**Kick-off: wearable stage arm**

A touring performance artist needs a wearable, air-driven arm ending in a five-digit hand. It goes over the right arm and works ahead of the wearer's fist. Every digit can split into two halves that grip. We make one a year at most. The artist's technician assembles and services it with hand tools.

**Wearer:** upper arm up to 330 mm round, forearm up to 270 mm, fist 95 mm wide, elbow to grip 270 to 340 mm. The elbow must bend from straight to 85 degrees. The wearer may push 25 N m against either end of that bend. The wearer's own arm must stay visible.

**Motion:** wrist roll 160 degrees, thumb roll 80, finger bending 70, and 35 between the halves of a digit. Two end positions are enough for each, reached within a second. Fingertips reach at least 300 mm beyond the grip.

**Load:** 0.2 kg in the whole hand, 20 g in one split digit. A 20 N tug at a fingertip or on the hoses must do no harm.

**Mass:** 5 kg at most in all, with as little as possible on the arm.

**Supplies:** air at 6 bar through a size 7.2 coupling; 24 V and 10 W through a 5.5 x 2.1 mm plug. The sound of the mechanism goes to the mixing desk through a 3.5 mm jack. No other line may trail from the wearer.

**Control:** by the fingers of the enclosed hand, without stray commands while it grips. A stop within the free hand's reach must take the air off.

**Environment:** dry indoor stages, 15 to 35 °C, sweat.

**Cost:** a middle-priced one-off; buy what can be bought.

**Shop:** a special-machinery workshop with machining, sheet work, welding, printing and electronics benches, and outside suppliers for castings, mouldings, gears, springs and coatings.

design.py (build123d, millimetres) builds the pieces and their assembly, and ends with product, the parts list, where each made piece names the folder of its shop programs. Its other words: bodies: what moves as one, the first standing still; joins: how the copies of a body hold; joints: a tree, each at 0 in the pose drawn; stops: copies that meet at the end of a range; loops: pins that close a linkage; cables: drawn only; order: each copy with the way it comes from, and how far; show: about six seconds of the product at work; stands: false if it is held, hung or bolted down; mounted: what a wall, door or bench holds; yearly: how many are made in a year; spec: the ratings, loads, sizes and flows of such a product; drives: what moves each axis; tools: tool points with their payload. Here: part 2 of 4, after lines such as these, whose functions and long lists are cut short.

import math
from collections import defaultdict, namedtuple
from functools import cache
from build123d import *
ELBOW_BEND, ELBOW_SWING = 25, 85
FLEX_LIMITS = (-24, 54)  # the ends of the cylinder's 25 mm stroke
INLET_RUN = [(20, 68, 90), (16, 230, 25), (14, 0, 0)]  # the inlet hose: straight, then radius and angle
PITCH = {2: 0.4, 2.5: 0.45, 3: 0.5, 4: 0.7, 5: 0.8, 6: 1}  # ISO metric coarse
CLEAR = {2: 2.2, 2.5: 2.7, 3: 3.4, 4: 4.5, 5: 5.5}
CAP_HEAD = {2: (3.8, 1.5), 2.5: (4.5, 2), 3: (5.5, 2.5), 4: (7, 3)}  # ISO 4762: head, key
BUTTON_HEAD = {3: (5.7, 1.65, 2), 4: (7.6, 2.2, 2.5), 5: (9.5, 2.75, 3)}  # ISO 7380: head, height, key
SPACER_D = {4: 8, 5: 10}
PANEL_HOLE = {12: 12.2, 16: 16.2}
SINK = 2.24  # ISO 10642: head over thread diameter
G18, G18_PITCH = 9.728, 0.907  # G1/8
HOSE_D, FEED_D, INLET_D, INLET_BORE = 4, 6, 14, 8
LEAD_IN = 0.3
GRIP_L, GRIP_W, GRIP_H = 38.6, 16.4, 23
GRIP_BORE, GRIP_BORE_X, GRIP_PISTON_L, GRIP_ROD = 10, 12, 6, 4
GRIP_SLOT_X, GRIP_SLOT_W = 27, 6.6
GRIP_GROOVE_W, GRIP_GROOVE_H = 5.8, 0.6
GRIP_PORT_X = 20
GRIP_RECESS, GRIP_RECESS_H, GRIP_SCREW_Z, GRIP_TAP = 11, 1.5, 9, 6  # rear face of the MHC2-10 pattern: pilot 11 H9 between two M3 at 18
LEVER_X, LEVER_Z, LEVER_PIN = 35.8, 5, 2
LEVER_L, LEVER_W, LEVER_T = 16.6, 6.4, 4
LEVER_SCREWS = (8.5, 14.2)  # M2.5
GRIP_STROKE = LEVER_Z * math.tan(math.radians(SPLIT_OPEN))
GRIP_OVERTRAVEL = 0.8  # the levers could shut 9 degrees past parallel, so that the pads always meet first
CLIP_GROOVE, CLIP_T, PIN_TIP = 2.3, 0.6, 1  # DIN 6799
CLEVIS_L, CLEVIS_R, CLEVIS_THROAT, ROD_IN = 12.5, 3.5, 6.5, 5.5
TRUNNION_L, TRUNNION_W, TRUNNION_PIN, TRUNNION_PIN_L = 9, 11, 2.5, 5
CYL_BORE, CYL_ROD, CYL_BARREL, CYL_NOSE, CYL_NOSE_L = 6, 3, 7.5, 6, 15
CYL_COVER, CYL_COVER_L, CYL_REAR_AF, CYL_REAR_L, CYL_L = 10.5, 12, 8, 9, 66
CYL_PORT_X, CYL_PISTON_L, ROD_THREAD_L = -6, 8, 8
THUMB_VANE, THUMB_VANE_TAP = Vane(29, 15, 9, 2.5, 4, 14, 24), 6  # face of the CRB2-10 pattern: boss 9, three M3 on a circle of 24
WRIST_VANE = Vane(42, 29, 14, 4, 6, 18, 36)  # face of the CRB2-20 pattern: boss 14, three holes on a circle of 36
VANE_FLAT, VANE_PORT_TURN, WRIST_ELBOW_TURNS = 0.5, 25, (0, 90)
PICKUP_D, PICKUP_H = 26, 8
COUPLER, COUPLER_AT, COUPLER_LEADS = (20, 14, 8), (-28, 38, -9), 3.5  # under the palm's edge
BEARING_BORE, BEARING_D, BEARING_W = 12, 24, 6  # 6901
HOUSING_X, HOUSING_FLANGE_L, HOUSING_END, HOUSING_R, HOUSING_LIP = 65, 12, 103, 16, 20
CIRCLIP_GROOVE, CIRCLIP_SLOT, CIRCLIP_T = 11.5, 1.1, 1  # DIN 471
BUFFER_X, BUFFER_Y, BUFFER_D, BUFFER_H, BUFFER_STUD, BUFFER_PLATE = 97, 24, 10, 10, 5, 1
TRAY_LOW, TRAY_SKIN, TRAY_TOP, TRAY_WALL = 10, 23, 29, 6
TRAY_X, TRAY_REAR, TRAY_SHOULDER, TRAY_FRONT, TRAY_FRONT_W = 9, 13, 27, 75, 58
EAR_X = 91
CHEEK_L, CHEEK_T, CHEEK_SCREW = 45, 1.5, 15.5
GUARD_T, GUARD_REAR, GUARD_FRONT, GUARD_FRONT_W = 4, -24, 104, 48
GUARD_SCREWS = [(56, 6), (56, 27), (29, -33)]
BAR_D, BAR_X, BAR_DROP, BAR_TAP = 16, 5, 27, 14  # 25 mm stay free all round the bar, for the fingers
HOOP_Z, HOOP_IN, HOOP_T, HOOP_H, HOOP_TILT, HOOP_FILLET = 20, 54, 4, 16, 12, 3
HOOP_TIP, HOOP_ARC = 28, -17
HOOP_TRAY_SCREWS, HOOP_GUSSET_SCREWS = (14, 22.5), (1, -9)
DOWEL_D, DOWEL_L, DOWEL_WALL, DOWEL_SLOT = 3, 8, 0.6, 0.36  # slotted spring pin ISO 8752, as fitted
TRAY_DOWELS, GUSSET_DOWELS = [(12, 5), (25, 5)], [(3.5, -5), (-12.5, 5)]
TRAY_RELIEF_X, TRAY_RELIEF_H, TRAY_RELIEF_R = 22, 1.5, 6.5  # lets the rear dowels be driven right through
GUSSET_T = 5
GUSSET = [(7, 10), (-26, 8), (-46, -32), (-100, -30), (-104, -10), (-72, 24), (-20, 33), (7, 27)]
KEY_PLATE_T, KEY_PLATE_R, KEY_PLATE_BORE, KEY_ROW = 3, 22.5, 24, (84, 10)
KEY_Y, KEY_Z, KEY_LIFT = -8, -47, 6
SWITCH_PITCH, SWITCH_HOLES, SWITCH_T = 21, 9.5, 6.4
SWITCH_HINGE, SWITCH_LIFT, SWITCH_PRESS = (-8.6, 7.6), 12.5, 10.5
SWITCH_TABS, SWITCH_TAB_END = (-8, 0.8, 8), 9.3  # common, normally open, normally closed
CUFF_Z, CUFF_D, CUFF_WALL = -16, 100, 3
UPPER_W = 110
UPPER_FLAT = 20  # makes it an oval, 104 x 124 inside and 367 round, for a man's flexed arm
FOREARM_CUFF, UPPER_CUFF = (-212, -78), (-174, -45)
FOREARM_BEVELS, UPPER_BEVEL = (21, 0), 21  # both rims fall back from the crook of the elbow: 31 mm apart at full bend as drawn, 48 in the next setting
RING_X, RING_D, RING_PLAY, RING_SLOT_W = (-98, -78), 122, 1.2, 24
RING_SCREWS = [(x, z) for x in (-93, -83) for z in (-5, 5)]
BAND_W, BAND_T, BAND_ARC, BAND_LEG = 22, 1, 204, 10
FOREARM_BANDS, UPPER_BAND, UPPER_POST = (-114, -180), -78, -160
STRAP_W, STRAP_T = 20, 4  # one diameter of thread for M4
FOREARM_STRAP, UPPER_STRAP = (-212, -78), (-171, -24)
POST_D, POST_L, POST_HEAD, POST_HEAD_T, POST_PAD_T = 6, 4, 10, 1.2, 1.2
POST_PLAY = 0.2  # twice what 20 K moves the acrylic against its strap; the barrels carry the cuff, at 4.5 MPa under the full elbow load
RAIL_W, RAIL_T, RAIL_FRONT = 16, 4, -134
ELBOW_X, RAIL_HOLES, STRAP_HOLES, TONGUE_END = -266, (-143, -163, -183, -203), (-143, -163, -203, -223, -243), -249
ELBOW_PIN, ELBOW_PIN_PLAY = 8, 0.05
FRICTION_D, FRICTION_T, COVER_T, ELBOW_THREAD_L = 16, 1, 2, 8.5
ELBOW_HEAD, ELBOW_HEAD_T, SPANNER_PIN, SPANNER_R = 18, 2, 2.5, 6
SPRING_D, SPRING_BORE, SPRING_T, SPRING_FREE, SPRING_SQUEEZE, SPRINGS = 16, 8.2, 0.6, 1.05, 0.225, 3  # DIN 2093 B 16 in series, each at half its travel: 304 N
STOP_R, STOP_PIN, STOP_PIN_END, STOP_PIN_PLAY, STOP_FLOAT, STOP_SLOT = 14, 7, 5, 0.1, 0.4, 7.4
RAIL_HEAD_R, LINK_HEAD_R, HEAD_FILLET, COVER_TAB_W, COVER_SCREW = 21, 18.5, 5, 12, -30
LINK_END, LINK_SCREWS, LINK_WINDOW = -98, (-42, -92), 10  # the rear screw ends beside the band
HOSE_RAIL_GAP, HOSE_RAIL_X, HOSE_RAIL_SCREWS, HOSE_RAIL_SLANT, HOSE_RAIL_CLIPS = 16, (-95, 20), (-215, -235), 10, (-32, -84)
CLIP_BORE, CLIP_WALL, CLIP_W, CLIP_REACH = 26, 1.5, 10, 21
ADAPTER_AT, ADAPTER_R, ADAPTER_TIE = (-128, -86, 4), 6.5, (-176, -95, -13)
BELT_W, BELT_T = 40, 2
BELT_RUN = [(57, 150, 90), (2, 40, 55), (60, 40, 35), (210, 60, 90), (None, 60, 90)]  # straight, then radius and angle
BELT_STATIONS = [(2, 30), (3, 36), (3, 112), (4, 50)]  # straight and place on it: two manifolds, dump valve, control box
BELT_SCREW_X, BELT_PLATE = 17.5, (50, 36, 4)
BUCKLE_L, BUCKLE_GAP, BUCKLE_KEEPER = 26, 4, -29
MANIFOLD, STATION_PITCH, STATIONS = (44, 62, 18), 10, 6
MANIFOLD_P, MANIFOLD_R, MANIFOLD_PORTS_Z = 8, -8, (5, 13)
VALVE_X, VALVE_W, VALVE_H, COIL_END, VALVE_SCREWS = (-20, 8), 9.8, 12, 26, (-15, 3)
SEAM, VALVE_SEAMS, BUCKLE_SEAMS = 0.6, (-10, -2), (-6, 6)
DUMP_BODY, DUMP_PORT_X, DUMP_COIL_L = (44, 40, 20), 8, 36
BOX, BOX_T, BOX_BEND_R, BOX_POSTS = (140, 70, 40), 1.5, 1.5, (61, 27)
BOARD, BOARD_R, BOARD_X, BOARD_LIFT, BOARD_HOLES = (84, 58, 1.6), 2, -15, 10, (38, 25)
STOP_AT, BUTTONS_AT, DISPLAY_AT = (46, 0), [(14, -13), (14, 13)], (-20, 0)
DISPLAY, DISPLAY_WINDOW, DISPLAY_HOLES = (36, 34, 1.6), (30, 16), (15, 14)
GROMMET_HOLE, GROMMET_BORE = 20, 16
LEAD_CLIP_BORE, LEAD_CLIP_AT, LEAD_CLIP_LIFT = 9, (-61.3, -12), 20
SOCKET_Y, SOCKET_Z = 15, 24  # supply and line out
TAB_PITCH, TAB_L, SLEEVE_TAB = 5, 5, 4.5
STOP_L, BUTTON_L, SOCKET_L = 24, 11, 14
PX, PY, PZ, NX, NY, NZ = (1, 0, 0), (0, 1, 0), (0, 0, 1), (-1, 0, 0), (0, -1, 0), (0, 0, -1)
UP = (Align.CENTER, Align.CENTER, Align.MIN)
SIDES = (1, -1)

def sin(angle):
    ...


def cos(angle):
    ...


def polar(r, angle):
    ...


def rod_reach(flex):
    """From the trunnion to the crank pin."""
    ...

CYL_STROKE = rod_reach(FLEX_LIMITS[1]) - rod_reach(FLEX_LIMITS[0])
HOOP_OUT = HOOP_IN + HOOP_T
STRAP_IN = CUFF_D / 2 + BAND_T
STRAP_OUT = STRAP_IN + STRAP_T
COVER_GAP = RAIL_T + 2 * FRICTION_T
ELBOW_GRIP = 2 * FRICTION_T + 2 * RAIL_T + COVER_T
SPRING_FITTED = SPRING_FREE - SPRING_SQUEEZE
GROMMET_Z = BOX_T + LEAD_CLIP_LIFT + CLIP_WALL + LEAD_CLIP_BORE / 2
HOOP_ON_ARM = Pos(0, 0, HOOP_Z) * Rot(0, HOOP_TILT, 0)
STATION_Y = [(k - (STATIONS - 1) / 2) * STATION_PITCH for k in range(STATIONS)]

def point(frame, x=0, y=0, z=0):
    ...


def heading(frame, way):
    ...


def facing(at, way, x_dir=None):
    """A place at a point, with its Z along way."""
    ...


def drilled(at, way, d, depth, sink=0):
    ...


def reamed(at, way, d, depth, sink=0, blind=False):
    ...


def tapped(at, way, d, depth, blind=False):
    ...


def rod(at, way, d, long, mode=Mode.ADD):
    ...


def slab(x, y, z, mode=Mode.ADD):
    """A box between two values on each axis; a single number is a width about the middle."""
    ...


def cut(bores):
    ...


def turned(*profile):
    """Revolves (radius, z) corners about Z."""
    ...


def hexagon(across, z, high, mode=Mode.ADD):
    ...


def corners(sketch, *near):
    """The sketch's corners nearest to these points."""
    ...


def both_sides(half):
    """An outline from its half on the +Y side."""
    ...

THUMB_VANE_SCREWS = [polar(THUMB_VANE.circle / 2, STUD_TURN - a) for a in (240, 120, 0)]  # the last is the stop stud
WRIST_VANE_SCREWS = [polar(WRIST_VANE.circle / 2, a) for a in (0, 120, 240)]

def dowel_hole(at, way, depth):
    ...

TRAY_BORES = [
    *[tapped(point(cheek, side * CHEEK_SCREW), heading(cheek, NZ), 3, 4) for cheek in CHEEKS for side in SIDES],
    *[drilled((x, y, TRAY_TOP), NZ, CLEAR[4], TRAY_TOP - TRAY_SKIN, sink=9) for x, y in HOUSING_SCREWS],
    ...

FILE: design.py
def make_wrist_bracket():
    """A tapered tray, open below and at both ends, with a nose over the bearing housing and an ear for each buffer."""
    inside = HOOP_IN - TRAY_WALL
    with BuildPart() as tray:
        with BuildSketch(Plane.XY.offset(TRAY_LOW)) as outline:
            Polygon(*both_sides([(HOUSING_END, TRAY_FRONT_W / 2), (EAR_X, TRAY_FRONT_W / 2), (EAR_X, HOUSING_R), (TRAY_FRONT, HOUSING_R), (TRAY_FRONT, TRAY_FRONT_W / 2), (TRAY_SHOULDER + 2, HOOP_IN), (TRAY_X, HOOP_IN), (TRAY_X, inside), (TRAY_REAR, inside - 10)]), align=None)
            fillet(corners(outline, *both_sides([(HOUSING_END, TRAY_FRONT_W / 2), (EAR_X, TRAY_FRONT_W / 2), (EAR_X, HOUSING_R), (TRAY_FRONT, HOUSING_R), (TRAY_REAR, inside - 10)])), 5.5)
        extrude(amount=TRAY_TOP - TRAY_LOW)
        with BuildSketch(Plane.XY.offset(TRAY_LOW)) as hollow:
            Polygon(*both_sides([(2 * HOUSING_END, TRAY_FRONT_W / 2 - 4), (TRAY_FRONT, TRAY_FRONT_W / 2 - 4), (TRAY_SHOULDER + 5, inside), (0, inside)]), align=None)
            fillet(hollow.vertices().group_by(Axis.X)[1], 8)
        extrude(amount=TRAY_SKIN - TRAY_LOW, mode=Mode.SUBTRACT)
        with BuildSketch(Plane.XY.offset(TRAY_SKIN)):
            RectangleRounded(2 * TRAY_RELIEF_X, 2 * inside, TRAY_RELIEF_R)
        extrude(amount=TRAY_RELIEF_H, mode=Mode.SUBTRACT)
        slab((EAR_X - 1, HOUSING_END), 2 * HOOP_IN, (TRAY_LOW, TRAY_SKIN), Mode.SUBTRACT)
        cut(TRAY_BORES)
    return tray.part


def make_cheek():
    """A polished strip on each of the bracket's slanted flanks."""
    with BuildPart() as cheek:
        with BuildSketch():
            RectangleRounded(CHEEK_L, TRAY_TOP - TRAY_LOW, 1)
            with Locations(*[(side * CHEEK_SCREW, 0) for side in SIDES]):
                Circle(CLEAR[3] / 2, mode=Mode.SUBTRACT)
        extrude(amount=CHEEK_T)
    return cheek.part


def make_guard():
    """Clear plate over the bracket and the wearer's knuckles."""
    with BuildPart() as guard:
        with BuildSketch() as outline:
            with BuildLine():
                edge = HOOP_IN - 2
                Polyline((TRAY_REAR, edge), (TRAY_SHOULDER + 6, edge), (TRAY_FRONT, TRAY_FRONT_W / 2), (GUARD_FRONT, GUARD_FRONT_W / 2), (GUARD_FRONT, -GUARD_FRONT_W / 2), (TRAY_FRONT, -TRAY_FRONT_W / 2), (TRAY_SHOULDER + 6, -edge), (TRAY_REAR, -edge))
                ThreePointArc((TRAY_REAR, -edge), (GUARD_REAR, 0), (TRAY_REAR, edge))
            make_face()
            fillet(corners(outline, (GUARD_FRONT, GUARD_FRONT_W / 2), (GUARD_FRONT, -GUARD_FRONT_W / 2)), 3)
            with Locations(*GUARD_SCREWS):
                Circle(2.5, mode=Mode.SUBTRACT)  # oversize, since acrylic moves with heat
        extrude(amount=GUARD_T)
    return guard.part


HOOP_BORES = [bore for side in SIDES for bore in (
    *[drilled((u, side * HOOP_OUT, 0), (0, -side, 0), CLEAR[4], HOOP_T) for u in HOOP_TRAY_SCREWS],
    drilled((BAR_X, side * HOOP_OUT, -BAR_DROP), (0, -side, 0), CLEAR[5], HOOP_T),
    *[tapped((u, side * HOOP_OUT, 0), (0, -side, 0), 4, HOOP_T) for u in HOOP_GUSSET_SCREWS],
    *[dowel_hole((u, side * HOOP_OUT, w), (0, -side, 0), HOOP_T) for u, w in (*TRAY_DOWELS, *GUSSET_DOWELS)])]


def hoop_leg():
    """The straight part of one side, with the lug that carries the cross bar."""
    with BuildSketch() as leg:
        with Locations((HOOP_ARC, 0)):
            Rectangle(HOOP_TIP - HOOP_ARC, HOOP_H, align=(Align.MIN, Align.CENTER))
        with Locations((BAR_X, -BAR_DROP)):
            Circle(BAR_D / 2)
            Rectangle(BAR_D, BAR_DROP, align=(Align.CENTER, Align.MIN))
        fillet(corners(leg, *[(BAR_X + side * BAR_D / 2, -HOOP_H / 2) for side in SIDES]), HOOP_FILLET)
    return leg.sketch


def make_hoop():
    """A strip rolled to a U over the back of the wearer's hand."""
    leg = hoop_leg()
    with BuildPart() as hoop:
        with BuildSketch():
            with Locations((HOOP_ARC, 0)):
                Circle(HOOP_OUT)
                Circle(HOOP_IN, mode=Mode.SUBTRACT)
                Rectangle(2 * HOOP_OUT, 4 * HOOP_OUT, align=(Align.MIN, Align.CENTER), mode=Mode.SUBTRACT)
        extrude(amount=HOOP_H / 2, both=True)
        with BuildSketch(Plane.XZ.offset(HOOP_IN), Plane.XZ.offset(-HOOP_OUT)):
            add(leg)
        extrude(amount=HOOP_T)
        cut(HOOP_BORES)
    return hoop.part


BAR_BORES = [tapped((0, side * HOOP_IN, 0), (0, -side, 0), 5, BAR_TAP, blind=True) for side in SIDES]


def make_cross_bar():
    """The wearer's grip."""
    with BuildPart() as bar:
        rod((0, -HOOP_IN, 0), PY, BAR_D, 2 * HOOP_IN)
        chamfer(bar.edges().filter_by(GeomType.CIRCLE), 0.5)
        cut(BAR_BORES)
    return bar.part


SWITCH_Y = [KEY_Y + (k - 1.5) * SWITCH_PITCH for k in range(4)]
KEY_PLATE_BORES = [
    *[tapped((y + side * SWITCH_HOLES / 2, KEY_Z, 0), PZ, 2, KEY_PLATE_T) for y in SWITCH_Y for side in SIDES],
    *[drilled((y, z, 0), PZ, CLEAR[3], KEY_PLATE_T, sink=6.8) for y, z in WRIST_VANE_SCREWS],
]


def make_key_plate():
    """Hangs on the wrist actuator's screws and holds the four switches clear of the fist: a finger leaves the bar to press its key. Its x and y are the arm's y and z."""
    with BuildPart() as plate:
        with BuildSketch() as outline:
            Circle(KEY_PLATE_R)
            Rectangle(2 * KEY_PLATE_R, -KEY_Z, align=(Align.CENTER, Align.MAX))
            with Locations((KEY_Y, KEY_Z)):
                RectangleRounded(*KEY_ROW, 2)
            fillet(corners(outline, *[(side * KEY_PLATE_R, KEY_Z + KEY_ROW[1] / 2) for side in SIDES]), 5)
            Circle(KEY_PLATE_BORE / 2, mode=Mode.SUBTRACT)
        extrude(amount=KEY_PLATE_T)
        cut(KEY_PLATE_BORES)
    return plate.part


GUSSET_BORES = [dowel_hole((*point(HOOP_ON_ARM, u, 0, w)[::2], z), way, GUSSET_T) for u, w in GUSSET_DOWELS for z, way in ((GUSSET_T, NZ), (0, PZ))]  # either face may lie outside


def make_gusset():
    """Ties the hoop to the front ring; its y is the arm's z."""
    with BuildPart() as gusset:
        with BuildSketch() as outline:
            Polygon(*GUSSET, align=None)
            fillet(outline.vertices(), 4)
            with Locations(*[(x, CUFF_Z + z) for x, z in RING_SCREWS], *[point(HOOP_ON_ARM, u)[::2] for u in HOOP_GUSSET_SCREWS]):
                Circle(CLEAR[4] / 2, mode=Mode.SUBTRACT)
        extrude(amount=GUSSET_T)
        cut(GUSSET_BORES)
    return gusset.part


# ================================================================ cuffs and elbow
RING_BORES = [drilled((x, side * HOOP_OUT, z), (0, -side, 0), CLEAR[4], HOOP_OUT - STRAP_OUT) for x, z in RING_SCREWS for side in SIDES]


def make_front_ring():
    """Round the cuff's mouth: slots inside for the straps, flats outside for the gussets."""
    with BuildPart() as ring:
        with BuildSketch(Plane.YZ.offset(RING_X[0])):
            Circle(RING_D / 2)
            Rectangle(2 * HOOP_OUT, RING_D + 2, mode=Mode.INTERSECT)
            Circle((CUFF_D + RING_PLAY) / 2, mode=Mode.SUBTRACT)
            RectangleRounded(2 * STRAP_OUT, RING_SLOT_W + 2, 3.1, mode=Mode.SUBTRACT)
        extrude(amount=RING_X[1] - RING_X[0])
        cut(RING_BORES)
    return ring.part


def cuff_bores(wide, posts):
    return [drilled((x, side * wide / 2, 0), (0, -side, 0), POST_D + POST_PLAY, 2 * CUFF_WALL) for x in posts for side in SIDES]


FOREARM_CUFF_BORES, UPPER_CUFF_BORES = cuff_bores(CUFF_D, FOREARM_BANDS), cuff_bores(UPPER_W, (UPPER_BAND, UPPER_POST))


def make_forearm_cuff():
    with BuildPart() as tube:
        with BuildSketch(Plane.YZ.offset(FOREARM_CUFF[0] - CUFF_D)):
            Circle(CUFF_D / 2)
            Circle(CUFF_D / 2 - CUFF_WALL, mode=Mode.SUBTRACT)
        extrude(amount=FOREARM_CUFF[1] - FOREARM_CUFF[0] + 2 * CUFF_D)
        for x, bevel, keep in zip(FOREARM_CUFF, FOREARM_BEVELS, (Keep.TOP, Keep.BOTTOM)):
            split(bisect_by=Plane((x, 0, 0), z_dir=(cos(bevel), 0, -sin(bevel))), keep=keep)
        cut(FOREARM_CUFF_BORES)
    return tube.part


def make_upper_cuff():
    """Sheet bent hot round an oval form; its butt seam is solvent-welded along the edge of a strap."""
    with BuildPart(mode=Mode.PRIVATE) as form:
        with BuildSketch(Plane.YZ.offset(UPPER_CUFF[0])):
            with Locations((0, -UPPER_FLAT / 2)):
                SlotCenterToCenter(UPPER_FLAT, UPPER_W - 2 * CUFF_WALL, rotation=90)
        extrude(amount=-UPPER_CUFF[0])
        split(bisect_by=Plane((UPPER_CUFF[1], 0, 0), z_dir=(cos(UPPER_BEVEL), 0, sin(UPPER_BEVEL))), keep=Keep.BOTTOM)
    with BuildPart() as shell:
        thicken(form.faces().filter_by(lambda face: abs(face.normal_at().X) < 0.5), amount=CUFF_WALL)
        cut(UPPER_CUFF_BORES)
    return shell.part


def make_band():
    """Rolled over the cuff, from one strap to the other."""
    with BuildPart() as band:
        with BuildSketch(Plane.YZ):
            Circle(STRAP_IN)
            Circle(CUFF_D / 2, mode=Mode.SUBTRACT)
            Polygon((0, 0), polar(2 * CUFF_D, 90 + BAND_ARC / 2), (0, -2 * CUFF_D), polar(2 * CUFF_D, 90 - BAND_ARC / 2), align=None, mode=Mode.SUBTRACT)
        extrude(amount=BAND_W / 2, both=True)
        cut([drilled((0, side * (STRAP_IN + 1), 0), (0, -side, 0), CLEAR[4], CUFF_WALL) for side in SIDES])
    return band.part


def make_upper_band():
    """A U over the front of the upper cuff, with its legs under the straps."""
    with BuildPart() as band:
        with BuildSketch(Plane.YZ):
            with Locations((0, -UPPER_FLAT / 2)):
                SlotCenterToCenter(UPPER_FLAT, UPPER_W + 2 * BAND_T, rotation=90)
                SlotCenterToCenter(UPPER_FLAT, UPPER_W, rotation=90, mode=Mode.SUBTRACT)
            with Locations((0, -BAND_LEG)):
                Rectangle(2 * UPPER_W, UPPER_W, align=(Align.CENTER, Align.MAX), mode=Mode.SUBTRACT)
        extrude(amount=BAND_W / 2, both=True)
        cut([drilled((0, side * (UPPER_W / 2 + BAND_T + 1), 0), (0, -side, 0), CLEAR[4], CUFF_WALL) for side in SIDES])
    return band.part


def flat_bar(span, wide, plain, bores, tongue=None):
    """A laser-cut strip with round corners and M4 clearance holes, and perhaps a tongue as wide as the rail; its y is the arm's z."""
    with BuildPart() as strip:
        with BuildSketch():
            with Locations((span[1], 0)):
                RectangleRounded(span[1] - span[0], wide, 2, align=(Align.MAX, Align.CENTER))
                if tongue:
                    RectangleRounded(span[1] - tongue, RAIL_W, 5, align=(Align.MAX, Align.CENTER))
            with Locations(*plain):
                Circle(CLEAR[4] / 2, mode=Mode.SUBTRACT)
        extrude(amount=STRAP_T)
        cut(bores)
    return strip.part


FOREARM_STRAP_BORES = [*[tapped((x, y, STRAP_T), NZ, 4, STRAP_T) for x, y in RING_SCREWS], *[tapped((x, 0, STRAP_T), NZ, 5, STRAP_T) for x in STRAP_HOLES]]
UPPER_STRAP_BORES = [tapped((x, 0, STRAP_T), NZ, 4, STRAP_T) for x in LINK_SCREWS]
HOSE_RAIL_BORES = [tapped((x, 0, STRAP_T), NZ, 4, STRAP_T) for x in HOSE_RAIL_CLIPS]
HOSE_RAIL_MID = sum(HOSE_RAIL_SCREWS) / 2


def make_forearm_strap():
    return flat_bar(FOREARM_STRAP, STRAP_W, [(x, 0) for x in FOREARM_BANDS], FOREARM_STRAP_BORES, TONGUE_END)


def make_upper_strap():
    return flat_bar(UPPER_STRAP, STRAP_W, [(UPPER_BAND, 0), (UPPER_POST, 0)], UPPER_STRAP_BORES)


def make_hose_rail():
    """Stands off the upper rail and leads the hoses behind the elbow."""
    return flat_bar(HOSE_RAIL_X, RAIL_W, [polar(x - HOSE_RAIL_MID, -HOSE_RAIL_SLANT) for x in HOSE_RAIL_SCREWS], HOSE_RAIL_BORES)


def stop_seat(thick):
    """The holes for the pivot and for one end of the stop pin."""
    return [reamed((0, 0, thick), NZ, ELBOW_PIN, thick), reamed((-STOP_R, 0, thick), NZ, STOP_PIN_END, thick)]


def headed_bar(r, end, wide, corner):
    """The outline of a bar from a round head on the origin to x = end."""
    with BuildSketch() as outline:
        Circle(r)
        with Locations((end / 2, 0)):
            RectangleRounded(abs(end), wide, corner)
        fillet(corners(outline, *both_sides([(math.copysign(r, end), wide / 2)])), HEAD_FILLET)
    return outline.sketch


RAIL_BORES = [reamed((ELBOW_X, 0, RAIL_T), NZ, ELBOW_PIN, RAIL_T), *[tapped((x, 0, RAIL_T), NZ, 4, RAIL_T) for x in HOSE_RAIL_SCREWS]]
LINK_BORES = [*stop_seat(RAIL_T), tapped((COVER_SCREW, 0, RAIL_T), NZ, 4, RAIL_T), *[drilled((x, 0, RAIL_T), NZ, CLEAR[4], RAIL_T, sink=9) for x in LINK_SCREWS]]
SLOT_INSET = math.degrees((STOP_SLOT - STOP_PIN) / 2 / STOP_R)


def make_rail():
    """Side bar of the forearm. It ends in a round head on the pivot, so that nothing shears past the link; the slot for the stop pin lies hidden between link and cover."""
    outline = headed_bar(RAIL_HEAD_R, RAIL_FRONT - ELBOW_X, RAIL_W, 2)
    with BuildPart() as rail:
        with BuildSketch():
            with Locations((ELBOW_X, 0)):
                add(outline)
            with BuildLine(mode=Mode.PRIVATE) as swing:
                CenterArc((ELBOW_X, 0), STOP_R, 180 - ELBOW_SWING + SLOT_INSET, ELBOW_SWING - 2 * SLOT_INSET)
            SlotArc(swing.wire(), STOP_SLOT, mode=Mode.SUBTRACT)
            with Locations(*[(x, 0) for x in RAIL_HOLES]):
                Circle(CLEAR[5] / 2, mode=Mode.SUBTRACT)
        extrude(amount=RAIL_T)
        cut(RAIL_BORES)
    return rail.part


def make_elbow_link():
    """Side bar of the upper arm, screwed flat on its strap."""
    outline = headed_bar(LINK_HEAD_R, LINK_END, STRAP_W, 2)
    with BuildPart() as link:
        with BuildSketch():
            add(outline)
            with Locations((UPPER_BAND, 0)):
                Circle(LINK_WINDOW / 2, mode=Mode.SUBTRACT)  # over the band's screw
        extrude(amount=RAIL_T)
        cut(LINK_BORES)
    return link.part


STOP_TIP_R, STOP_BODY_L = (STOP_PIN_END - STOP_PIN_PLAY) / 2, COVER_GAP - STOP_FLOAT
STOP_PIN_L = STOP_BODY_L + STOP_FLOAT + COVER_T
STOP_PIN_PROFILE = [(0, STOP_FLOAT - RAIL_T), (STOP_TIP_R - LEAD_IN, STOP_FLOAT - RAIL_T), (STOP_TIP_R, STOP_FLOAT - RAIL_T + LEAD_IN), (STOP_TIP_R, 0), (STOP_PIN / 2, 0), (STOP_PIN / 2, STOP_BODY_L),
                    (STOP_TIP_R, STOP_BODY_L), (STOP_TIP_R, STOP_PIN_L - LEAD_IN), (STOP_TIP_R - LEAD_IN, STOP_PIN_L), (0, STOP_PIN_L)]


def make_stop_pin():
    """Its shoulders keep it between link and cover, and its ends bear in both; it floats, so that the springs still press the discs. z = 0 is the link's face."""
    with BuildPart() as pin:
        turned(*STOP_PIN_PROFILE)
    return pin.part


ELBOW_SHANK, ELBOW_SHOULDER = (ELBOW_PIN - ELBOW_PIN_PLAY) / 2, ELBOW_GRIP + SPRINGS * SPRING_FITTED - 0.3
ELBOW_PROFILE = [(0, -ELBOW_HEAD_T), (ELBOW_HEAD / 2 - 0.5, -ELBOW_HEAD_T), (ELBOW_HEAD / 2, 0.5 - ELBOW_HEAD_T), (ELBOW_HEAD / 2, 0), (ELBOW_SHANK, 0), (ELBOW_SHANK, ELBOW_SHOULDER - LEAD_IN), (ELBOW_SHANK - LEAD_IN, ELBOW_SHOULDER),
                 (1.9, ELBOW_SHOULDER), (1.9, ELBOW_SHOULDER + 1.6), (2.5, ELBOW_SHOULDER + 1.6), (2.5, ELBOW_SHOULDER + ELBOW_THREAD_L - 0.5), (2, ELBOW_SHOULDER + ELBOW_THREAD_L), (0, ELBOW_SHOULDER + ELBOW_THREAD_L)]
ELBOW_PIVOT_BORES = [drilled((side * SPANNER_R, 0, -ELBOW_HEAD_T), PZ, SPANNER_PIN, ELBOW_HEAD_T) for side in SIDES]


def make_elbow_pivot():
    """Flat head toward the arm, with holes for a pin spanner; its shoulder stops short, so that the M5 lock nut sets the disc springs."""
    with BuildPart() as pivot:
        turned(*ELBOW_PROFILE)
        cut(ELBOW_PIVOT_BORES)
    return pivot.part


def make_washer(bore, d, thick):
    with BuildPart() as washer:
        with BuildSketch():
            Circle(d / 2)
            Circle(bore / 2, mode=Mode.SUBTRACT)
        extrude(amount=thick)
    return washer.part


def make_friction_disc():
    return make_washer(ELBOW_PIN + 0.3, FRICTION_D, FRICTION_T)


COVER_BORES = stop_seat(COVER_T)


def make_elbow_cover():
    """Carries the stop pin's outer end. Its tab is screwed to the link, so that it takes its share of the pin's load and the elbow's motion never works on the lock nut."""
    outline = headed_bar(LINK_HEAD_R, COVER_SCREW - COVER_TAB_W / 2, COVER_TAB_W, COVER_TAB_W / 2 - 1)
    with BuildPart() as cover:
        with BuildSketch():
            add(outline)
            with Locations((COVER_SCREW, 0)):
                Circle(CLEAR[4] / 2, mode=Mode.SUBTRACT)
        extrude(amount=COVER_T)
        cut(COVER_BORES)
    return cover.part


# ================================================================ belt
def walk(at, run):
    """(start, length, radius, angle) of each straight and the left turn after it, and the place where the last ends."""
    legs = []
    for long, r, angle in run:
        legs.append((at, long, r, angle))
        at = at * Pos(long, r, 0) * Rot(0, 0, angle) * Pos(0, -r, 0)
    return legs, at


def belt_course():
    """From the buckle round to the buckle; each start has X along the belt and Z up."""
    start = Pos(-BUCKLE_GAP / 2, 0, 0) * Rot(0, 0, 180)
    short = -walk(start, [(long or 0, r, angle) for long, r, angle in BELT_RUN])[1].position.Y
    legs, at = walk(start, [(long or short, r, angle) for long, r, angle in BELT_RUN])
    return [*legs, (at, at.position.X - BUCKLE_GAP / 2, 0, 0)]


def belt_station(leg, along):
    """A place on the belt's outer face."""
    return belt_course()[leg][0] * facing((along, -BELT_T, 0), NY, PX)


def make_belt():
    with BuildPart() as belt:
        with BuildSketch():
            for start, long, r, angle in belt_course():
                with BuildLine():
                    ends = [start * Pos(long, r, 0) * Rot(0, 0, angle * f) for f in (0, 0.5, 1)]
                    for out in (0, BELT_T):
                        Line(point(start, 0, -out), point(start, long, -out))
                        if angle:
                            ThreePointArc(*[point(end, 0, -r - out) for end in ends])
                    Line(point(start), point(start, 0, -BELT_T))
                    Line(point(ends[2], 0, -r), point(ends[2], 0, -r - BELT_T))
                make_face()
        extrude(amount=BELT_W / 2, both=True, dir=PZ)
        for station in BELT_STATIONS:
            at = belt_station(*station)
            cut([drilled(point(at, side * BELT_SCREW_X), heading(at, NZ), CLEAR[3], BELT_T) for side in SIDES])
    return belt.part


BELT_PLATE_BORES = [tapped((side * BELT_SCREW_X, 0, BELT_PLATE[2]), NZ, 3, BELT_PLATE[2]) for side in SIDES]


def make_belt_plate():
    """Inside the belt; two screws clamp the webbing between it and the unit outside."""
    with BuildPart() as plate:
        with BuildSketch():
            RectangleRounded(*BELT_PLATE[:2], 6)
        extrude(amount=BELT_PLATE[2])
        cut(BELT_PLATE_BORES)
    return plate.part


BOX_TOP = BOX[2] + 2 * BOX_T
BOX_POST_AT = [(x * BOX_POSTS[0], y * BOX_POSTS[1]) for x in SIDES for y in SIDES]
BOARD_POST_AT = [(BOARD_X + x * BOARD_HOLES[0], y * BOARD_HOLES[1]) for x in SIDES for y in SIDES]
DISPLAY_SCREW_AT = [(DISPLAY_AT[0] + x * DISPLAY_HOLES[0], DISPLAY_AT[1] + y * DISPLAY_HOLES[1]) for x in SIDES for y in SIDES]


def channel(plane, wide, high, long):
    """Sheet bent to a U that stands on the plane's origin and opens toward its +y."""
    with BuildSketch(plane) as section:
        RectangleRounded(wide, 3 * high, BOX_BEND_R + BOX_T, align=(Align.CENTER, Align.MIN))
        with Locations((0, BOX_T)):
            RectangleRounded(wide - 2 * BOX_T, 2 * high, BOX_BEND_R, align=(Align.CENTER, Align.MIN), mode=Mode.SUBTRACT)
        Rectangle(2 * wide, 2 * high, mode=Mode.INTERSECT)
    extrude(section.sketch, amount=long / 2, both=True)


def make_box_base():
    """Floor and end walls of the control box."""
    with BuildPart() as base:
        channel(Plane.XZ, BOX[0], BOX_TOP - BOX_T - BOX_BEND_R + 0.5, BOX[1] - 2 * BOX_T - 0.8)
        cut([drilled((x, y, 0), PZ, CLEAR[3], BOX_T) for x, y in (*BOX_POST_AT, *BOARD_POST_AT, LEAD_CLIP_AT, (BELT_SCREW_X, 0), (-BELT_SCREW_X, 0))])
        cut([drilled((-BOX[0] / 2, 0, GROMMET_Z), PX, GROMMET_HOLE, BOX_T), *[drilled((BOX[0] / 2, side * SOCKET_Y, SOCKET_Z), NX, PANEL_HOLE[12], BOX_T) for side in SIDES]])
    return base.part


def make_box_cover():
    """Panel and long sides of the control box."""
    with BuildPart() as cover:
        channel(Plane((0, 0, BOX_TOP), x_dir=NY, z_dir=PX), BOX[1], BOX_TOP, BOX[0])
        with BuildSketch(Plane.XY.offset(BOX_TOP)):
            for spots, d in ((BOX_POST_AT, CLEAR[3]), (DISPLAY_SCREW_AT, CLEAR[2]), (BUTTONS_AT, PANEL_HOLE[12]), ([STOP_AT], PANEL_HOLE[16])):
                with Locations(*spots):
                    Circle(d / 2)
            with Locations(DISPLAY_AT):
                RectangleRounded(*DISPLAY_WINDOW, 1)
        extrude(amount=-BOX_T, mode=Mode.SUBTRACT)
    return cover.part


def make_controller_board():
    with BuildPart() as board:
        with BuildSketch():
            RectangleRounded(*BOARD[:2], BOARD_R)
            with GridLocations(2 * BOARD_HOLES[0], 2 * BOARD_HOLES[1], 2, 2):
                Circle(1.6, mode=Mode.SUBTRACT)
        extrude(amount=BOARD[2])
    return board.part


# ================================================================ bought: fasteners and bearings
def shank(d, long, top=0):
    lead = 0.6 * PITCH[d]
    return [(0, -long), (d / 2 - lead, -long), (d / 2, lead - long), (d / 2, top)]

def make_cap_screw(d, long):
    head, key = CAP_HEAD[d]
    with BuildPart() as screw:
        turned(*shank(d, long), (head / 2, 0), (head / 2, 0.9 * d), (head / 2 - 0.08 * d, d), (0, d))
        hexagon(key, 0.45 * d, d, Mode.SUBTRACT)
    return screw.part


def domed(d, long, head, high):
    with BuildSketch(Plane.XZ) as half:
        with BuildLine():
            Polyline((head / 5, high), (0, high), *shank(d, long), (head / 2, 0), (head / 2, 0.15 * high))
            RadiusArc((head / 2, 0.15 * high), (head / 5, high), -0.6 * head)
        make_face()
    revolve(half.sketch, axis=Axis.Z)


def make_button_screw(d, long):
    head, high, key = BUTTON_HEAD[d]
    with BuildPart() as screw:
        domed(d, long, head, high)
        hexagon(key, 0.4 * high, high, Mode.SUBTRACT)
    return screw.part


def make_pan_screw(d, long):
    with BuildPart() as screw:
        turned(*shank(d, long), (d, 0), (d, 0.36 * d), (0.6 * d, 0.8 * d), (0, 0.8 * d))
        slab(d, 0.2 * d, (0.35 * d, d), Mode.SUBTRACT)
        slab(0.2 * d, d, (0.35 * d, d), Mode.SUBTRACT)
    return screw.part


def make_sunk_screw(d, long):
    with BuildPart() as screw:
        turned(*shank(d, long, (1 - SINK) * d / 2), (SINK * d / 2, 0), (0, 0))
        hexagon(0.63 * d, -0.44 * d, d, Mode.SUBTRACT)
    return screw.part


def make_set_screw(d, long):
    with BuildPart() as screw:
        turned(*shank(d, long), (0, 0))
        hexagon(d / 2, -d / 2, d, Mode.SUBTRACT)
    return screw.part


def make_thumb_screw():
    with BuildPart() as screw:
        turned(*shank(4, 25), (4, 0), (4, 6), (7.6, 6), (8, 6.4), (8, 9.1), (7.6, 9.5), (0, 9.5))
    return screw.part


def make_nut(d, across, high, collar=0, flange=None):
    with BuildPart() as nut:
        hexagon(across, 0, high)
        with BuildSketch(Plane.XZ):
            edge = 0.06 * across
            Polygon((0, 0), (across / 2, 0), (0.6 * across, edge), (0.6 * across, high - edge), (across / 2, high), (0, high), align=None)
        revolve(axis=Axis.Z, mode=Mode.INTERSECT)
        if collar:
            with Locations((0, 0, high)):
                Cone(0.47 * across, 0.4 * across, collar, align=UP)
        if flange:
            rod((0, 0, 0), PZ, *flange)
        rod((0, 0, 0), PZ, d, high + collar, Mode.SUBTRACT)
    return nut.part


def make_dowel(d, long):
    with BuildPart() as dowel:
        Cylinder(d / 2, long, align=UP)
        chamfer(dowel.edges().filter_by(GeomType.CIRCLE), d / 10)
    return dowel.part


def make_frame_dowel():
    """A slotted spring pin; the slot looks along +x."""
    with BuildPart() as pin:
        inner, outer = DOWEL_D / 2 - DOWEL_WALL, DOWEL_D / 2
        turned((inner, 0), (outer - LEAD_IN, 0), (outer, DOWEL_WALL), (outer, DOWEL_L - DOWEL_WALL), (outer - LEAD_IN, DOWEL_L), (inner, DOWEL_L))
        slab((0, DOWEL_D), DOWEL_SLOT, (0, DOWEL_L), Mode.SUBTRACT)
    return pin.part


def make_e_clip():
    with BuildPart() as clip:
        with BuildSketch():
            Circle(3)
            Circle(CLIP_GROOVE / 2, mode=Mode.SUBTRACT)
            Rectangle(3, 0.85 * CLIP_GROOVE, align=(Align.MIN, Align.CENTER), mode=Mode.SUBTRACT)
        extrude(amount=CLIP_T)
    return clip.part


def make_circlip():
    with BuildPart() as clip:
        with BuildSketch():
            with Locations((0, 0.36)):
                Circle(CIRCLIP_GROOVE / 2 + 1.44)
            with Locations((0, -6.2)):
                RectangleRounded(10, 4.4, 1.5)
            Circle(CIRCLIP_GROOVE / 2 + 3.3, mode=Mode.INTERSECT)
            Circle(CIRCLIP_GROOVE / 2, mode=Mode.SUBTRACT)
            Rectangle(3.3, BEARING_BORE, align=(Align.CENTER, Align.MAX), mode=Mode.SUBTRACT)
            with Locations((-3.3, -6.6), (3.3, -6.6)):
                Circle(0.85, mode=Mode.SUBTRACT)
        extrude(amount=CIRCLIP_T)
    return clip.part


def make_bearing_inner():
    return make_washer(BEARING_BORE, 15.8, BEARING_W)


def make_bearing_outer():
    return make_washer(15.9, BEARING_D, BEARING_W)


def make_standoff(long):
    with BuildPart() as standoff:
        hexagon(5.5, 0, long)
        rod((0, 0, 0), PZ, 3, long, Mode.SUBTRACT)
    return standoff.part


def make_spacer(d, long):
    return make_washer(d + 0.3, SPACER_D[d], long)


def make_binding_post():
    """Flat head inside the cuff, M4 right through."""
    with BuildPart() as post:
        turned((2, -POST_HEAD_T), (POST_HEAD / 2 - 0.8, -POST_HEAD_T), (POST_HEAD / 2, -0.4), (POST_HEAD / 2, 0), (POST_D / 2, 0), (POST_D / 2, POST_L), (2, POST_L))
    return post.part


def make_disc_spring():
    """As fitted; its outer edge stands on z = 0."""
    with BuildPart() as spring:
        turned((SPRING_D / 2, 0), (SPRING_D / 2, SPRING_T), (SPRING_BORE / 2, SPRING_FITTED), (SPRING_BORE / 2, SPRING_FITTED - SPRING_T))
    return spring.part


def make_buffer_stud():
    with BuildPart() as stud:
        turned(*shank(4, BUFFER_STUD), (BUFFER_D / 2, 0), (BUFFER_D / 2, BUFFER_PLATE), (0, BUFFER_PLATE))
    return stud.part


def make_buffer_rubber():
    with BuildPart() as rubber:
        rod((0, 0, BUFFER_PLATE), PZ, BUFFER_D, BUFFER_H - BUFFER_PLATE)
        fillet(rubber.edges().group_by(Axis.Z)[-1], 1)
    return rubber.part


def make_p_clip(bore, reach):
    """The bundle runs along x, reach from the screw."""
    r = bore / 2 + CLIP_WALL
    with BuildPart() as clip:
        with BuildSketch(Plane.YZ):
            with Locations((-5, 0)):
                Rectangle(reach + 5, 2 * CLIP_WALL, align=Align.MIN)
            with Locations((reach, r)):
                Circle(r)
                Circle(bore / 2, mode=Mode.SUBTRACT)
        extrude(amount=CLIP_W / 2, both=True)
        rod((0, 0, 0), PZ, CLEAR[4], 2 * CLIP_WALL, Mode.SUBTRACT)
    return clip.part


def make_hose_clip():
    return make_p_clip(CLIP_BORE, CLIP_REACH)


def make_lead_clip():
    return make_p_clip(LEAD_CLIP_BORE, -LEAD_CLIP_AT[1])


# ================================================================ bought: air
GRIP_TAPS = [(0, 0, side * GRIP_SCREW_Z) for side in SIDES]


def make_gripper_body():
    with BuildPart() as body:
        slab((0, GRIP_L), GRIP_W, GRIP_H)
        chamfer(body.edges().filter_by(Axis.X), 0.5)
        slab((GRIP_SLOT_X, GRIP_L), GRIP_SLOT_W, GRIP_H, Mode.SUBTRACT)
        slab((0, GRIP_SLOT_X), GRIP_GROOVE_W, (GRIP_H / 2 - GRIP_GROOVE_H, GRIP_H), Mode.SUBTRACT)
        rod((GRIP_BORE_X - GRIP_OVERTRAVEL, 0, 0), PX, GRIP_BORE, GRIP_OVERTRAVEL + GRIP_PISTON_L + GRIP_STROKE, Mode.SUBTRACT)
        rod((GRIP_BORE_X, 0, 0), PX, GRIP_ROD + 0.1, GRIP_L, Mode.SUBTRACT)
        rod((0, 0, 0), PX, GRIP_RECESS, GRIP_RECESS_H, Mode.SUBTRACT)
        rod((GRIP_PORT_X, 0, -GRIP_H / 2), PZ, 3, 4, Mode.SUBTRACT)
        rod((GRIP_PORT_X, 0, 3.5 - GRIP_H / 2), (-1, 0, 0.5), 1.2, 8, Mode.SUBTRACT)
        for at in GRIP_TAPS:
            rod(at, PX, 3, GRIP_TAP, Mode.SUBTRACT)
        for x, y in ((GRIP_SLOT_X - 1, -5.5), (GRIP_SLOT_X - 1, 5.5), (LEVER_X, 5.5)):
            rod((x, y, GRIP_H / 2), NZ, 2, 1.5, Mode.SUBTRACT)  # the maker's set screws
        for z in SIDES:
            rod((LEVER_X, -GRIP_W / 2, z * LEVER_Z), PY, LEVER_PIN, GRIP_W)
            rod((GRIP_PORT_X + 4, -GRIP_W / 2, z * 7.5), PY, 2.6, GRIP_W, Mode.SUBTRACT)  # side mounting holes
            for y in SIDES:
                rod((LEVER_X, y * GRIP_W / 2, z * LEVER_Z), (0, -y, 0), LEVER_PIN + 0.4, 0.6, Mode.SUBTRACT)
    return body.part


def make_gripper_piston():
    """Drawn with the jaws shut; its cross pin works both levers."""
    with BuildPart() as piston:
        rod((GRIP_BORE_X, 0, 0), PX, GRIP_BORE - 0.1, GRIP_PISTON_L)
        rod((GRIP_BORE_X, 0, 0), PX, GRIP_ROD, GRIP_SLOT_X + 2 - GRIP_BORE_X)
        slab((GRIP_SLOT_X, LEVER_X + 1.6), 2, 3.2)
        rod((LEVER_X, -LEVER_W / 2, 0), PY, LEVER_PIN, LEVER_W)
    return piston.part


def make_gripper_lever():
    with BuildPart() as lever:
        slab((0, LEVER_L), LEVER_W, LEVER_T)
        rod((0, -LEVER_W / 2, 0), PY, LEVER_T + 1.2, LEVER_W)
        slab(LEVER_PIN + 2.4, (1.1, LEVER_W / 2), (-LEVER_Z - 1.2, 0))
        slab(LEVER_PIN + 0.04, LEVER_W, (-2 * LEVER_Z, 1.2 - LEVER_Z), Mode.SUBTRACT)
        rod((0, -LEVER_W / 2, 0), PY, LEVER_PIN + 0.06, LEVER_W, Mode.SUBTRACT)
        for x in LEVER_SCREWS:
            rod((x, 0, LEVER_T / 2), NZ, 2.5, LEVER_T, Mode.SUBTRACT)
    return lever.part


def make_cylinder_body():
    with BuildPart() as body:
        rod((0, 0, 0), PX, CYL_NOSE, CYL_NOSE_L)
        rod((0, 0, 0), NX, CYL_COVER, CYL_COVER_L)
        rod((0, 0, 0), NX, CYL_BARREL, CYL_L)
        with BuildSketch(Plane.YZ.offset(-CYL_L)):
            RegularPolygon(CYL_REAR_AF / 2, 6, major_radius=False)
        extrude(amount=CYL_REAR_L)
        rod((CYL_PORT_X, 0, 0), PZ, 8, CYL_COVER / 2 + 1)
        rod((CYL_PORT_X, 0, CYL_COVER / 2 + 1), NZ, 5, 4, Mode.SUBTRACT)
        rod((CYL_PORT_X, 0, 0), PZ, 1.5, CYL_COVER, Mode.SUBTRACT)
        rod((-CYL_COVER_L, 0, 0), NX, CYL_BORE, CYL_STROKE + CYL_PISTON_L, Mode.SUBTRACT)
        rod((-CYL_COVER_L, 0, 0), PX, CYL_ROD + 0.1, CYL_L, Mode.SUBTRACT)
        rod((-CYL_L, 0, 0), PX, 5, 5, Mode.SUBTRACT)
        rod((-CYL_L, 0, 0), PX, 2, CYL_L / 2, Mode.SUBTRACT)
    return body.part


ROD_TIP = TRUNNION_L / 2 + rod_reach(FLEX_LIMITS[0]) - CLEVIS_L + ROD_IN


def make_cylinder_rod():
    """Drawn fully in."""
    rear = -CYL_COVER_L - CYL_STROKE - CYL_PISTON_L
    with BuildPart() as piston:
        rod((rear, 0, 0), PX, CYL_BORE - 0.1, CYL_PISTON_L)
        rod((rear, 0, 0), PX, CYL_ROD, ROD_TIP - rear)
        chamfer(piston.edges().group_by(Axis.X)[-1], LEAD_IN)
    return piston.part


def vane_ports(vane):
    """The two M5 ports, on the actuator's +Y side."""
    return [facing((-vane.long / 2, *polar(vane.d / 2, a)), (0, *polar(1, a)), PX) for a in (VANE_PORT_TURN * 42 / vane.d, -VANE_PORT_TURN * 42 / vane.d)]


def vane_case(vane):
    """The face lies at x = 0, and the shaft points to +x."""
    rod((0, 0, 0), NX, vane.d, vane.long)
    rod((0, 0, 0), PX, vane.boss, vane.boss_l)
    rod((-3, 0, 0), NX, 2 * vane.shaft + 0.1, vane.long - 6, Mode.SUBTRACT)
    rod((-3, 0, 0), PX, vane.shaft + 0.06, vane.long, Mode.SUBTRACT)
    for port in vane_ports(vane):
        rod(point(port), heading(port, NZ), 5, 4.5, Mode.SUBTRACT)
        rod(point(port), heading(port, NZ), 1.5, vane.d / 2, Mode.SUBTRACT)


def make_vane_shaft(vane):
    """With a flat on its -Z side."""
    with BuildPart() as shaft:
        rod((-3.05, 0, 0), NX, 2 * vane.shaft, vane.long - 6.1)
        rod((-4, 0, 0), PX, vane.shaft - 0.02, vane.shaft_l + 4)
        chamfer(shaft.edges().group_by(Axis.X)[-1], LEAD_IN)
        slab((vane.boss_l + 1.5, vane.shaft_l), vane.shaft, (-vane.shaft, VANE_FLAT - vane.shaft / 2), Mode.SUBTRACT)
    return shaft.part


def make_wrist_actuator():
    with BuildPart() as case:
        vane_case(WRIST_VANE)
        for y, z in WRIST_VANE_SCREWS:
            rod((0, -y, -z), NX, CLEAR[3], WRIST_VANE.long, Mode.SUBTRACT)
    return case.part


def make_thumb_actuator():
    with BuildPart() as case:
        vane_case(THUMB_VANE)
        for y, z in THUMB_VANE_SCREWS:
            rod((0, y, z), NX, 3, THUMB_VANE_TAP, Mode.SUBTRACT)
    return case.part


FITTING_AF, FITTING_H, COLLAR_H = 7, 12, 2.5


def make_fitting(thread):
    with BuildPart() as fitting:
        hexagon(FITTING_AF, 0, 7)
        turned((1, -3), (thread / 2 - 0.3, -3), (thread / 2, -2.7), (thread / 2, 0), (3.4, 0), (3.4, FITTING_H), (1, FITTING_H))
        rod((0, 0, 2), PZ, HOSE_D + 0.2, FITTING_H, Mode.SUBTRACT)
    return fitting.part


def make_fitting_collar():
    with BuildPart() as collar:
        turned((HOSE_D / 2 + 0.1, FITTING_H), (3.2, FITTING_H), (3.2, FITTING_H + 0.8), (4, FITTING_H + 0.8), (4, FITTING_H + COLLAR_H - 0.3), (3.7, FITTING_H + COLLAR_H), (HOSE_D / 2 + 0.1, FITTING_H + COLLAR_H))
    return collar.part


Elbow = namedtuple("Elbow", "thread long across stud high d reach hose")
ELBOW_M5, ELBOW_M3, ELBOW_G18 = Elbow(5, 3, 7, 5, 9.5, 8, 16, HOSE_D), Elbow(3, 3, 6, 8, 12.5, 8, 13, HOSE_D), Elbow(G18, 6, 11, 4, 10.5, 11, 18, FEED_D)


def make_elbow_stud(size):
    with BuildPart() as stud:
        hexagon(size.across, 0, 3.5)
        rod((0, 0, 0), PZ, size.across - 0.5, size.stud)
        rod((0, 0, 0), PZ, size.d - 4, size.stud + 1.5)
        rod((0, 0, 0), NZ, size.thread, size.long)
        rod((0, 0, -size.long), PZ, 0.4 * size.thread, size.high + size.long, Mode.SUBTRACT)
    return stud.part


def make_elbow_body(size):
    """The hose leaves along +x."""
    with BuildPart() as body:
        with BuildSketch(Plane.XY.offset(size.high)):
            r = size.d / 2
            Polygon((-r + 0.5, 0), (size.reach, 0), (size.reach, r - 0.4), (size.reach - 1.2, r - 0.4), (size.reach - 1.2, r - 1), (size.reach - 2.2, r - 1), (size.reach - 2.2, r), (r, r), (1 - r, r - 0.8), (-r + 0.5, r - 1.5), align=None)
        revolve(axis=Axis((0, 0, size.high), PX))
        rod((0, 0, size.stud), PZ, size.d - 2.4, size.high - size.stud)
        rod((0, 0, size.stud), PZ, size.d - 4, size.high - size.stud, Mode.SUBTRACT)
        rod((-1, 0, size.high), PX, size.hose + 0.2, size.reach + 1, Mode.SUBTRACT)
    return body.part


MANIFOLD_PORTS = [(MANIFOLD_P, 1), (MANIFOLD_P, -1), (MANIFOLD_R, 1)]  # G1/8: x, and which end


def make_manifold(rows):
    """rows: the heights of a station's outlets."""
    long, tall, thick = MANIFOLD
    with BuildPart() as base:
        slab(long, tall, (0, thick))
        chamfer(base.edges().filter_by(Axis.Y), 0.8)
        for x, end in MANIFOLD_PORTS:
            rod((x, end * tall / 2, thick / 2), (0, -end, 0), G18, 7, Mode.SUBTRACT)
            rod((x, end * tall / 2, thick / 2), (0, -end, 0), 4, tall - 6, Mode.SUBTRACT)
        for side in SIDES:
            rod((side * BELT_SCREW_X, 0, 0), PZ, CLEAR[3], thick, Mode.SUBTRACT)
            rod((side * BELT_SCREW_X, 0, thick), NZ, 6, 3.2, Mode.SUBTRACT)
        for y in STATION_Y:
            for z in rows:
                rod((long / 2, y, z), PX, 7, 2)  # built-in push-in ports
                rod((long / 2 + 2, y, z), NX, HOSE_D + 0.2, 10, Mode.SUBTRACT)
            for x in VALVE_SCREWS:
                rod((x, y, thick), NZ, 2, 4.6, Mode.SUBTRACT)
    return base.part


def make_valve_body(high=VALVE_H):
    with BuildPart() as valve:
        slab(VALVE_X, VALVE_W, (0, high))
        chamfer(valve.edges().group_by(Axis.Z)[-1], 0.6)
        if high == VALVE_H:
            for x in VALVE_SEAMS:
                slab((x - SEAM / 2, x + SEAM / 2), VALVE_W, (high - SEAM, high), Mode.SUBTRACT)
        for x in VALVE_SCREWS:
            rod((x, 0, 0), PZ, CLEAR[2], high, Mode.SUBTRACT)
    return valve.part


def make_blanking_plate():
    return make_valve_body(4)


def make_valve_coil():
    with BuildPart() as coil:
        slab((VALVE_X[1], COIL_END), VALVE_W, (0.5, VALVE_H - 1))
        slab((COIL_END - 9, COIL_END + 2), VALVE_W - 3, (VALVE_H - 1, VALVE_H + 4))  # its keyed plug
        rod((COIL_END + 2, 0, VALVE_H + 1.5), NX, 2.4, 5, Mode.SUBTRACT)
    return coil.part


def make_valve_lamp():
    with BuildPart() as lamp:
        slab((VALVE_X[1] + 1, VALVE_X[1] + 7), VALVE_W - 3.5, (VALVE_H - 1, VALVE_H + 1.5))
        fillet(lamp.edges().filter_by(Axis.Z), 1.5)
    return lamp.part


DUMP_PORTS = [(0, 1), (-DUMP_PORT_X, -1), (DUMP_PORT_X, -1)]  # G1/8 outlet, supply and exhaust: x, and which face


def make_dump_valve():
    long, tall, thick = DUMP_BODY
    with BuildPart() as body:
        slab(long, tall, (0, thick))
        fillet(body.edges().filter_by(Axis.X), 1)
        for side in SIDES:
            rod((side * BELT_SCREW_X, 0, 0), PZ, CLEAR[3], thick, Mode.SUBTRACT)
        for x, face in DUMP_PORTS:
            rod((x, face * tall / 2, thick / 2), (0, -face, 0), G18, 8, Mode.SUBTRACT)
    return body.part


def make_dump_coil():
    long, tall, thick = DUMP_BODY
    with BuildPart() as coil:
        slab((long / 2, long / 2 + DUMP_COIL_L - 6), tall - 12, (0.4, thick - 0.4))
        chamfer(coil.edges().filter_by(Axis.X), 1.5)
        rod((long / 2, 0, thick / 2), PX, 9, DUMP_COIL_L)
        rod((long / 2 + DUMP_COIL_L, 0, thick / 2), NX, 2.4, 6, Mode.SUBTRACT)
    return coil.part


def make_port_plug():
    with BuildPart() as plug:
        turned((0, -6), (G18 / 2, -6), (G18 / 2, 0), (6.5, 0), (6.5, 3), (0, 3))
        hexagon(5, -2, 5, Mode.SUBTRACT)
    return plug.part


def make_silencer():
    with BuildPart() as silencer:
        turned((2.5, -6), (G18 / 2, -6), (G18 / 2, 0), (6.5, 0), (6.5, 8), (5, 10), (0, 10), (0, 7), (2.5, 7))
    return silencer.part


def barb(start):
    """Corners of a tail for 8 mm hose."""
    return [(4, start), *[p for k in range(3) for p in ((4, start + 5 + 5 * k), (4.5, start + 5 + 5 * k))], (3.8, start + 20), (3, start + 20)]


def make_hose_tail():
    with BuildPart() as tail:
        hexagon(13, 0, 5)
        turned((3, -7), (G18 / 2, -7), (G18 / 2, 0), (4, 0), *barb(5))
        rod((0, 0, -7), PZ, 6, 14, Mode.SUBTRACT)
    return tail.part


def make_ear_clamp():
    """As pinched on the hose."""
    r = INLET_D / 2 - 0.3
    with BuildPart() as clamp:
        with BuildSketch():
            Circle(r + 0.8)
            with Locations((0, r + 1.5)):
                RectangleRounded(5, 3, 0.8)
            Circle(r, mode=Mode.SUBTRACT)
        extrude(amount=3.5, both=True)
    return clamp.part


def make_inlet_hose():
    with BuildPart() as hose:
        with BuildLine() as course:
            for start, long, r, angle in walk(Pos(), INLET_RUN)[0]:
                Line(point(start), point(start, long))
                if angle:
                    ThreePointArc(*[point(start * Pos(long, r, 0) * Rot(0, 0, angle * f), 0, -r) for f in (0, 0.5, 1)])
        with BuildSketch(Plane.YZ):
            Circle(INLET_D / 2)
            Circle(INLET_BORE / 2, mode=Mode.SUBTRACT)
        sweep(path=course.wire())
    return hose.part


def make_air_plug():
    """Coupling plug of nominal size 7.2; its ferrule is crimped on the hose over its tail, at z = 0."""
    with BuildPart() as plug:
        turned((INLET_D / 2, -4), (8, -4), (8, 12), (6, 14), (6, 20), (4.7, 21), (4.7, 24), (6, 25), (6, 27), (5, 28), (5, 34), (3.6, 34), (3.6, 14), (3, 13), (3, -4), (3.5, -4),
               (INLET_BORE / 2, -2), (INLET_BORE / 2, 10), (INLET_D / 2, 10))
    return plug.part


# ================================================================ bought: electric
def make_switch_case():
    with BuildPart() as case:
        slab(19.8, (-2.9, 7.3), (0, SWITCH_T))
        chamfer(case.edges().filter_by(Axis.Z), 0.4)
        rod((*SWITCH_HINGE, 1.3), PZ, 1.3, 3.8, Mode.SUBTRACT)
        for side in SIDES:
            rod((side * SWITCH_HOLES / 2, 0, 0), PZ, 2.35, SWITCH_T, Mode.SUBTRACT)
        for x in SWITCH_TABS:
            slab((x - 0.25, x + 0.25), (-SWITCH_TAB_END, -2.9), (1.6, 4.8))
    return case.part


def make_switch_lever():
    with BuildPart() as lever:
        with Locations(Location((*SWITCH_HINGE, SWITCH_T / 2), (0, 0, SWITCH_LIFT))):
            Cylinder(0.6, 3.6)
            Box(16, 0.3, 3.6, align=(Align.MIN, Align.CENTER, Align.CENTER))
    return lever.part


def make_pickup():
    """A contact microphone, stuck on by its flat face at z = 0."""
    with BuildPart() as pickup:
        Cylinder(PICKUP_D / 2, PICKUP_H, align=UP)
        fillet(pickup.edges().group_by(Axis.Z)[-1], 1.5)
        rod((PICKUP_D / 2, 0, PICKUP_H / 2), NX, 2.4, 5, Mode.SUBTRACT)
    return pickup.part


def make_pickup_coupler():
    """Two halves that plug together; both leads leave the face at x = 0."""
    long, wide, high = COUPLER
    with BuildPart() as coupler:
        slab((-long, 0), wide - 0.8, high - 0.8)
        for half in ((-long, -long / 2 - 0.2), (0.2 - long / 2, 0)):
            slab(half, wide, high)
        slab((2 - long, -long / 2 - 1), (wide / 2 - 7, wide / 2 - 1.5), (0, high / 2 + 0.8))  # its catch
        for side in SIDES:
            rod((0, side * COUPLER_LEADS, 0), NX, 2.4, 5, Mode.SUBTRACT)
        slab((-7, -2), 2 * COUPLER_LEADS + 3, 3, Mode.SUBTRACT)
    return coupler.part


def boot(r, first, ribs):
    """Corners of a ribbed strain relief, from z = first on."""
    return [p for k in range(ribs) for z in [first + 2 * k] for p in ((r, z), (r - 0.6, z), (r - 0.6, z + 0.8), (r, z + 0.8))]


def make_mic_adapter():
    """In-line preamplifier with a clip; its leads run along z."""
    with BuildPart() as adapter:
        turned((1.6, 0), (3.8, 0), *boot(3.8, 1.2, 4), (3.8, 10), (ADAPTER_R, 13), (ADAPTER_R, 50), (4, 55), (1.6, 55), (1.6, 48), (0, 48), (0, 7), (1.6, 7))
        for side in SIDES:
            slab(2 * ADAPTER_R, (side * (ADAPTER_R - 1.2), side * ADAPTER_R), (22, 42), Mode.SUBTRACT)
        with BuildSketch(Plane.XZ) as clip:
            Polygon((5, 14), (26, 22), (26, 30), (5, 46), align=None)
            fillet(corners(clip, (26, 22), (26, 30)), 3.5)
            with Locations((19, 27)):
                SlotOverall(9, 2, mode=Mode.SUBTRACT)
            with Locations((17, 27)):
                Circle(2, mode=Mode.SUBTRACT)
            with Locations((11, 31)):
                Circle(1, mode=Mode.SUBTRACT)
        extrude(amount=1.2, both=True)
    return adapter.part


def make_line_plug():
    with BuildPart() as plug:
        turned((1.7, 0), (3.3, 0), *boot(3.3, 1.2, 2), (3.3, 5), (4.5, 7), (4.5, 27), (3, 34), (1.7, 34), (1.7, 28), (0, 28), (0, 6), (1.7, 6))
    return plug.part


def panel_barrel(d, long, flange, high):
    rod((0, 0, 0), PZ, flange, high)
    rod((0, 0, 0), NZ, d, long)
    for side in SIDES:
        slab((side * (TAB_PITCH / 2 - 0.25), side * (TAB_PITCH / 2 + 0.25)), 2.8, (-long - TAB_L, -long))  # solder tabs


def make_stop_body():
    with BuildPart() as body:
        panel_barrel(16, STOP_L, 20, 9)
    return body.part


def make_stop_head():
    with BuildPart() as head:
        turned((0, 9), (7, 9), (7, 13), (15, 14), (15, 20), (11, 25), (0, 27))
    return head.part


def make_push_button():
    with BuildPart() as body:
        panel_barrel(12, BUTTON_L, 14, 1.5)
        rod((0, 0, 1.5), PZ, 9, 3)
    return body.part


def make_power_socket():
    with BuildPart() as socket:
        panel_barrel(12, SOCKET_L, 13.8, 2)
        rod((0, 0, 2), NZ, 6.3, 10, Mode.SUBTRACT)
        rod((0, 0, -8), PZ, 2, 8)  # centre pin for a 5.5 x 2.1 plug
    return socket.part


def make_line_socket():
    """For a 3.5 mm stereo jack; the third tab is the sleeve's."""
    with BuildPart() as socket:
        panel_barrel(12, SOCKET_L, 13.8, 2)
        slab(2.8, (-SLEEVE_TAB - 0.25, 0.25 - SLEEVE_TAB), (-SOCKET_L - TAB_L, -SOCKET_L))
        rod((0, 0, 2), NZ, 3.6, SOCKET_L + 0.5, Mode.SUBTRACT)
    return socket.part
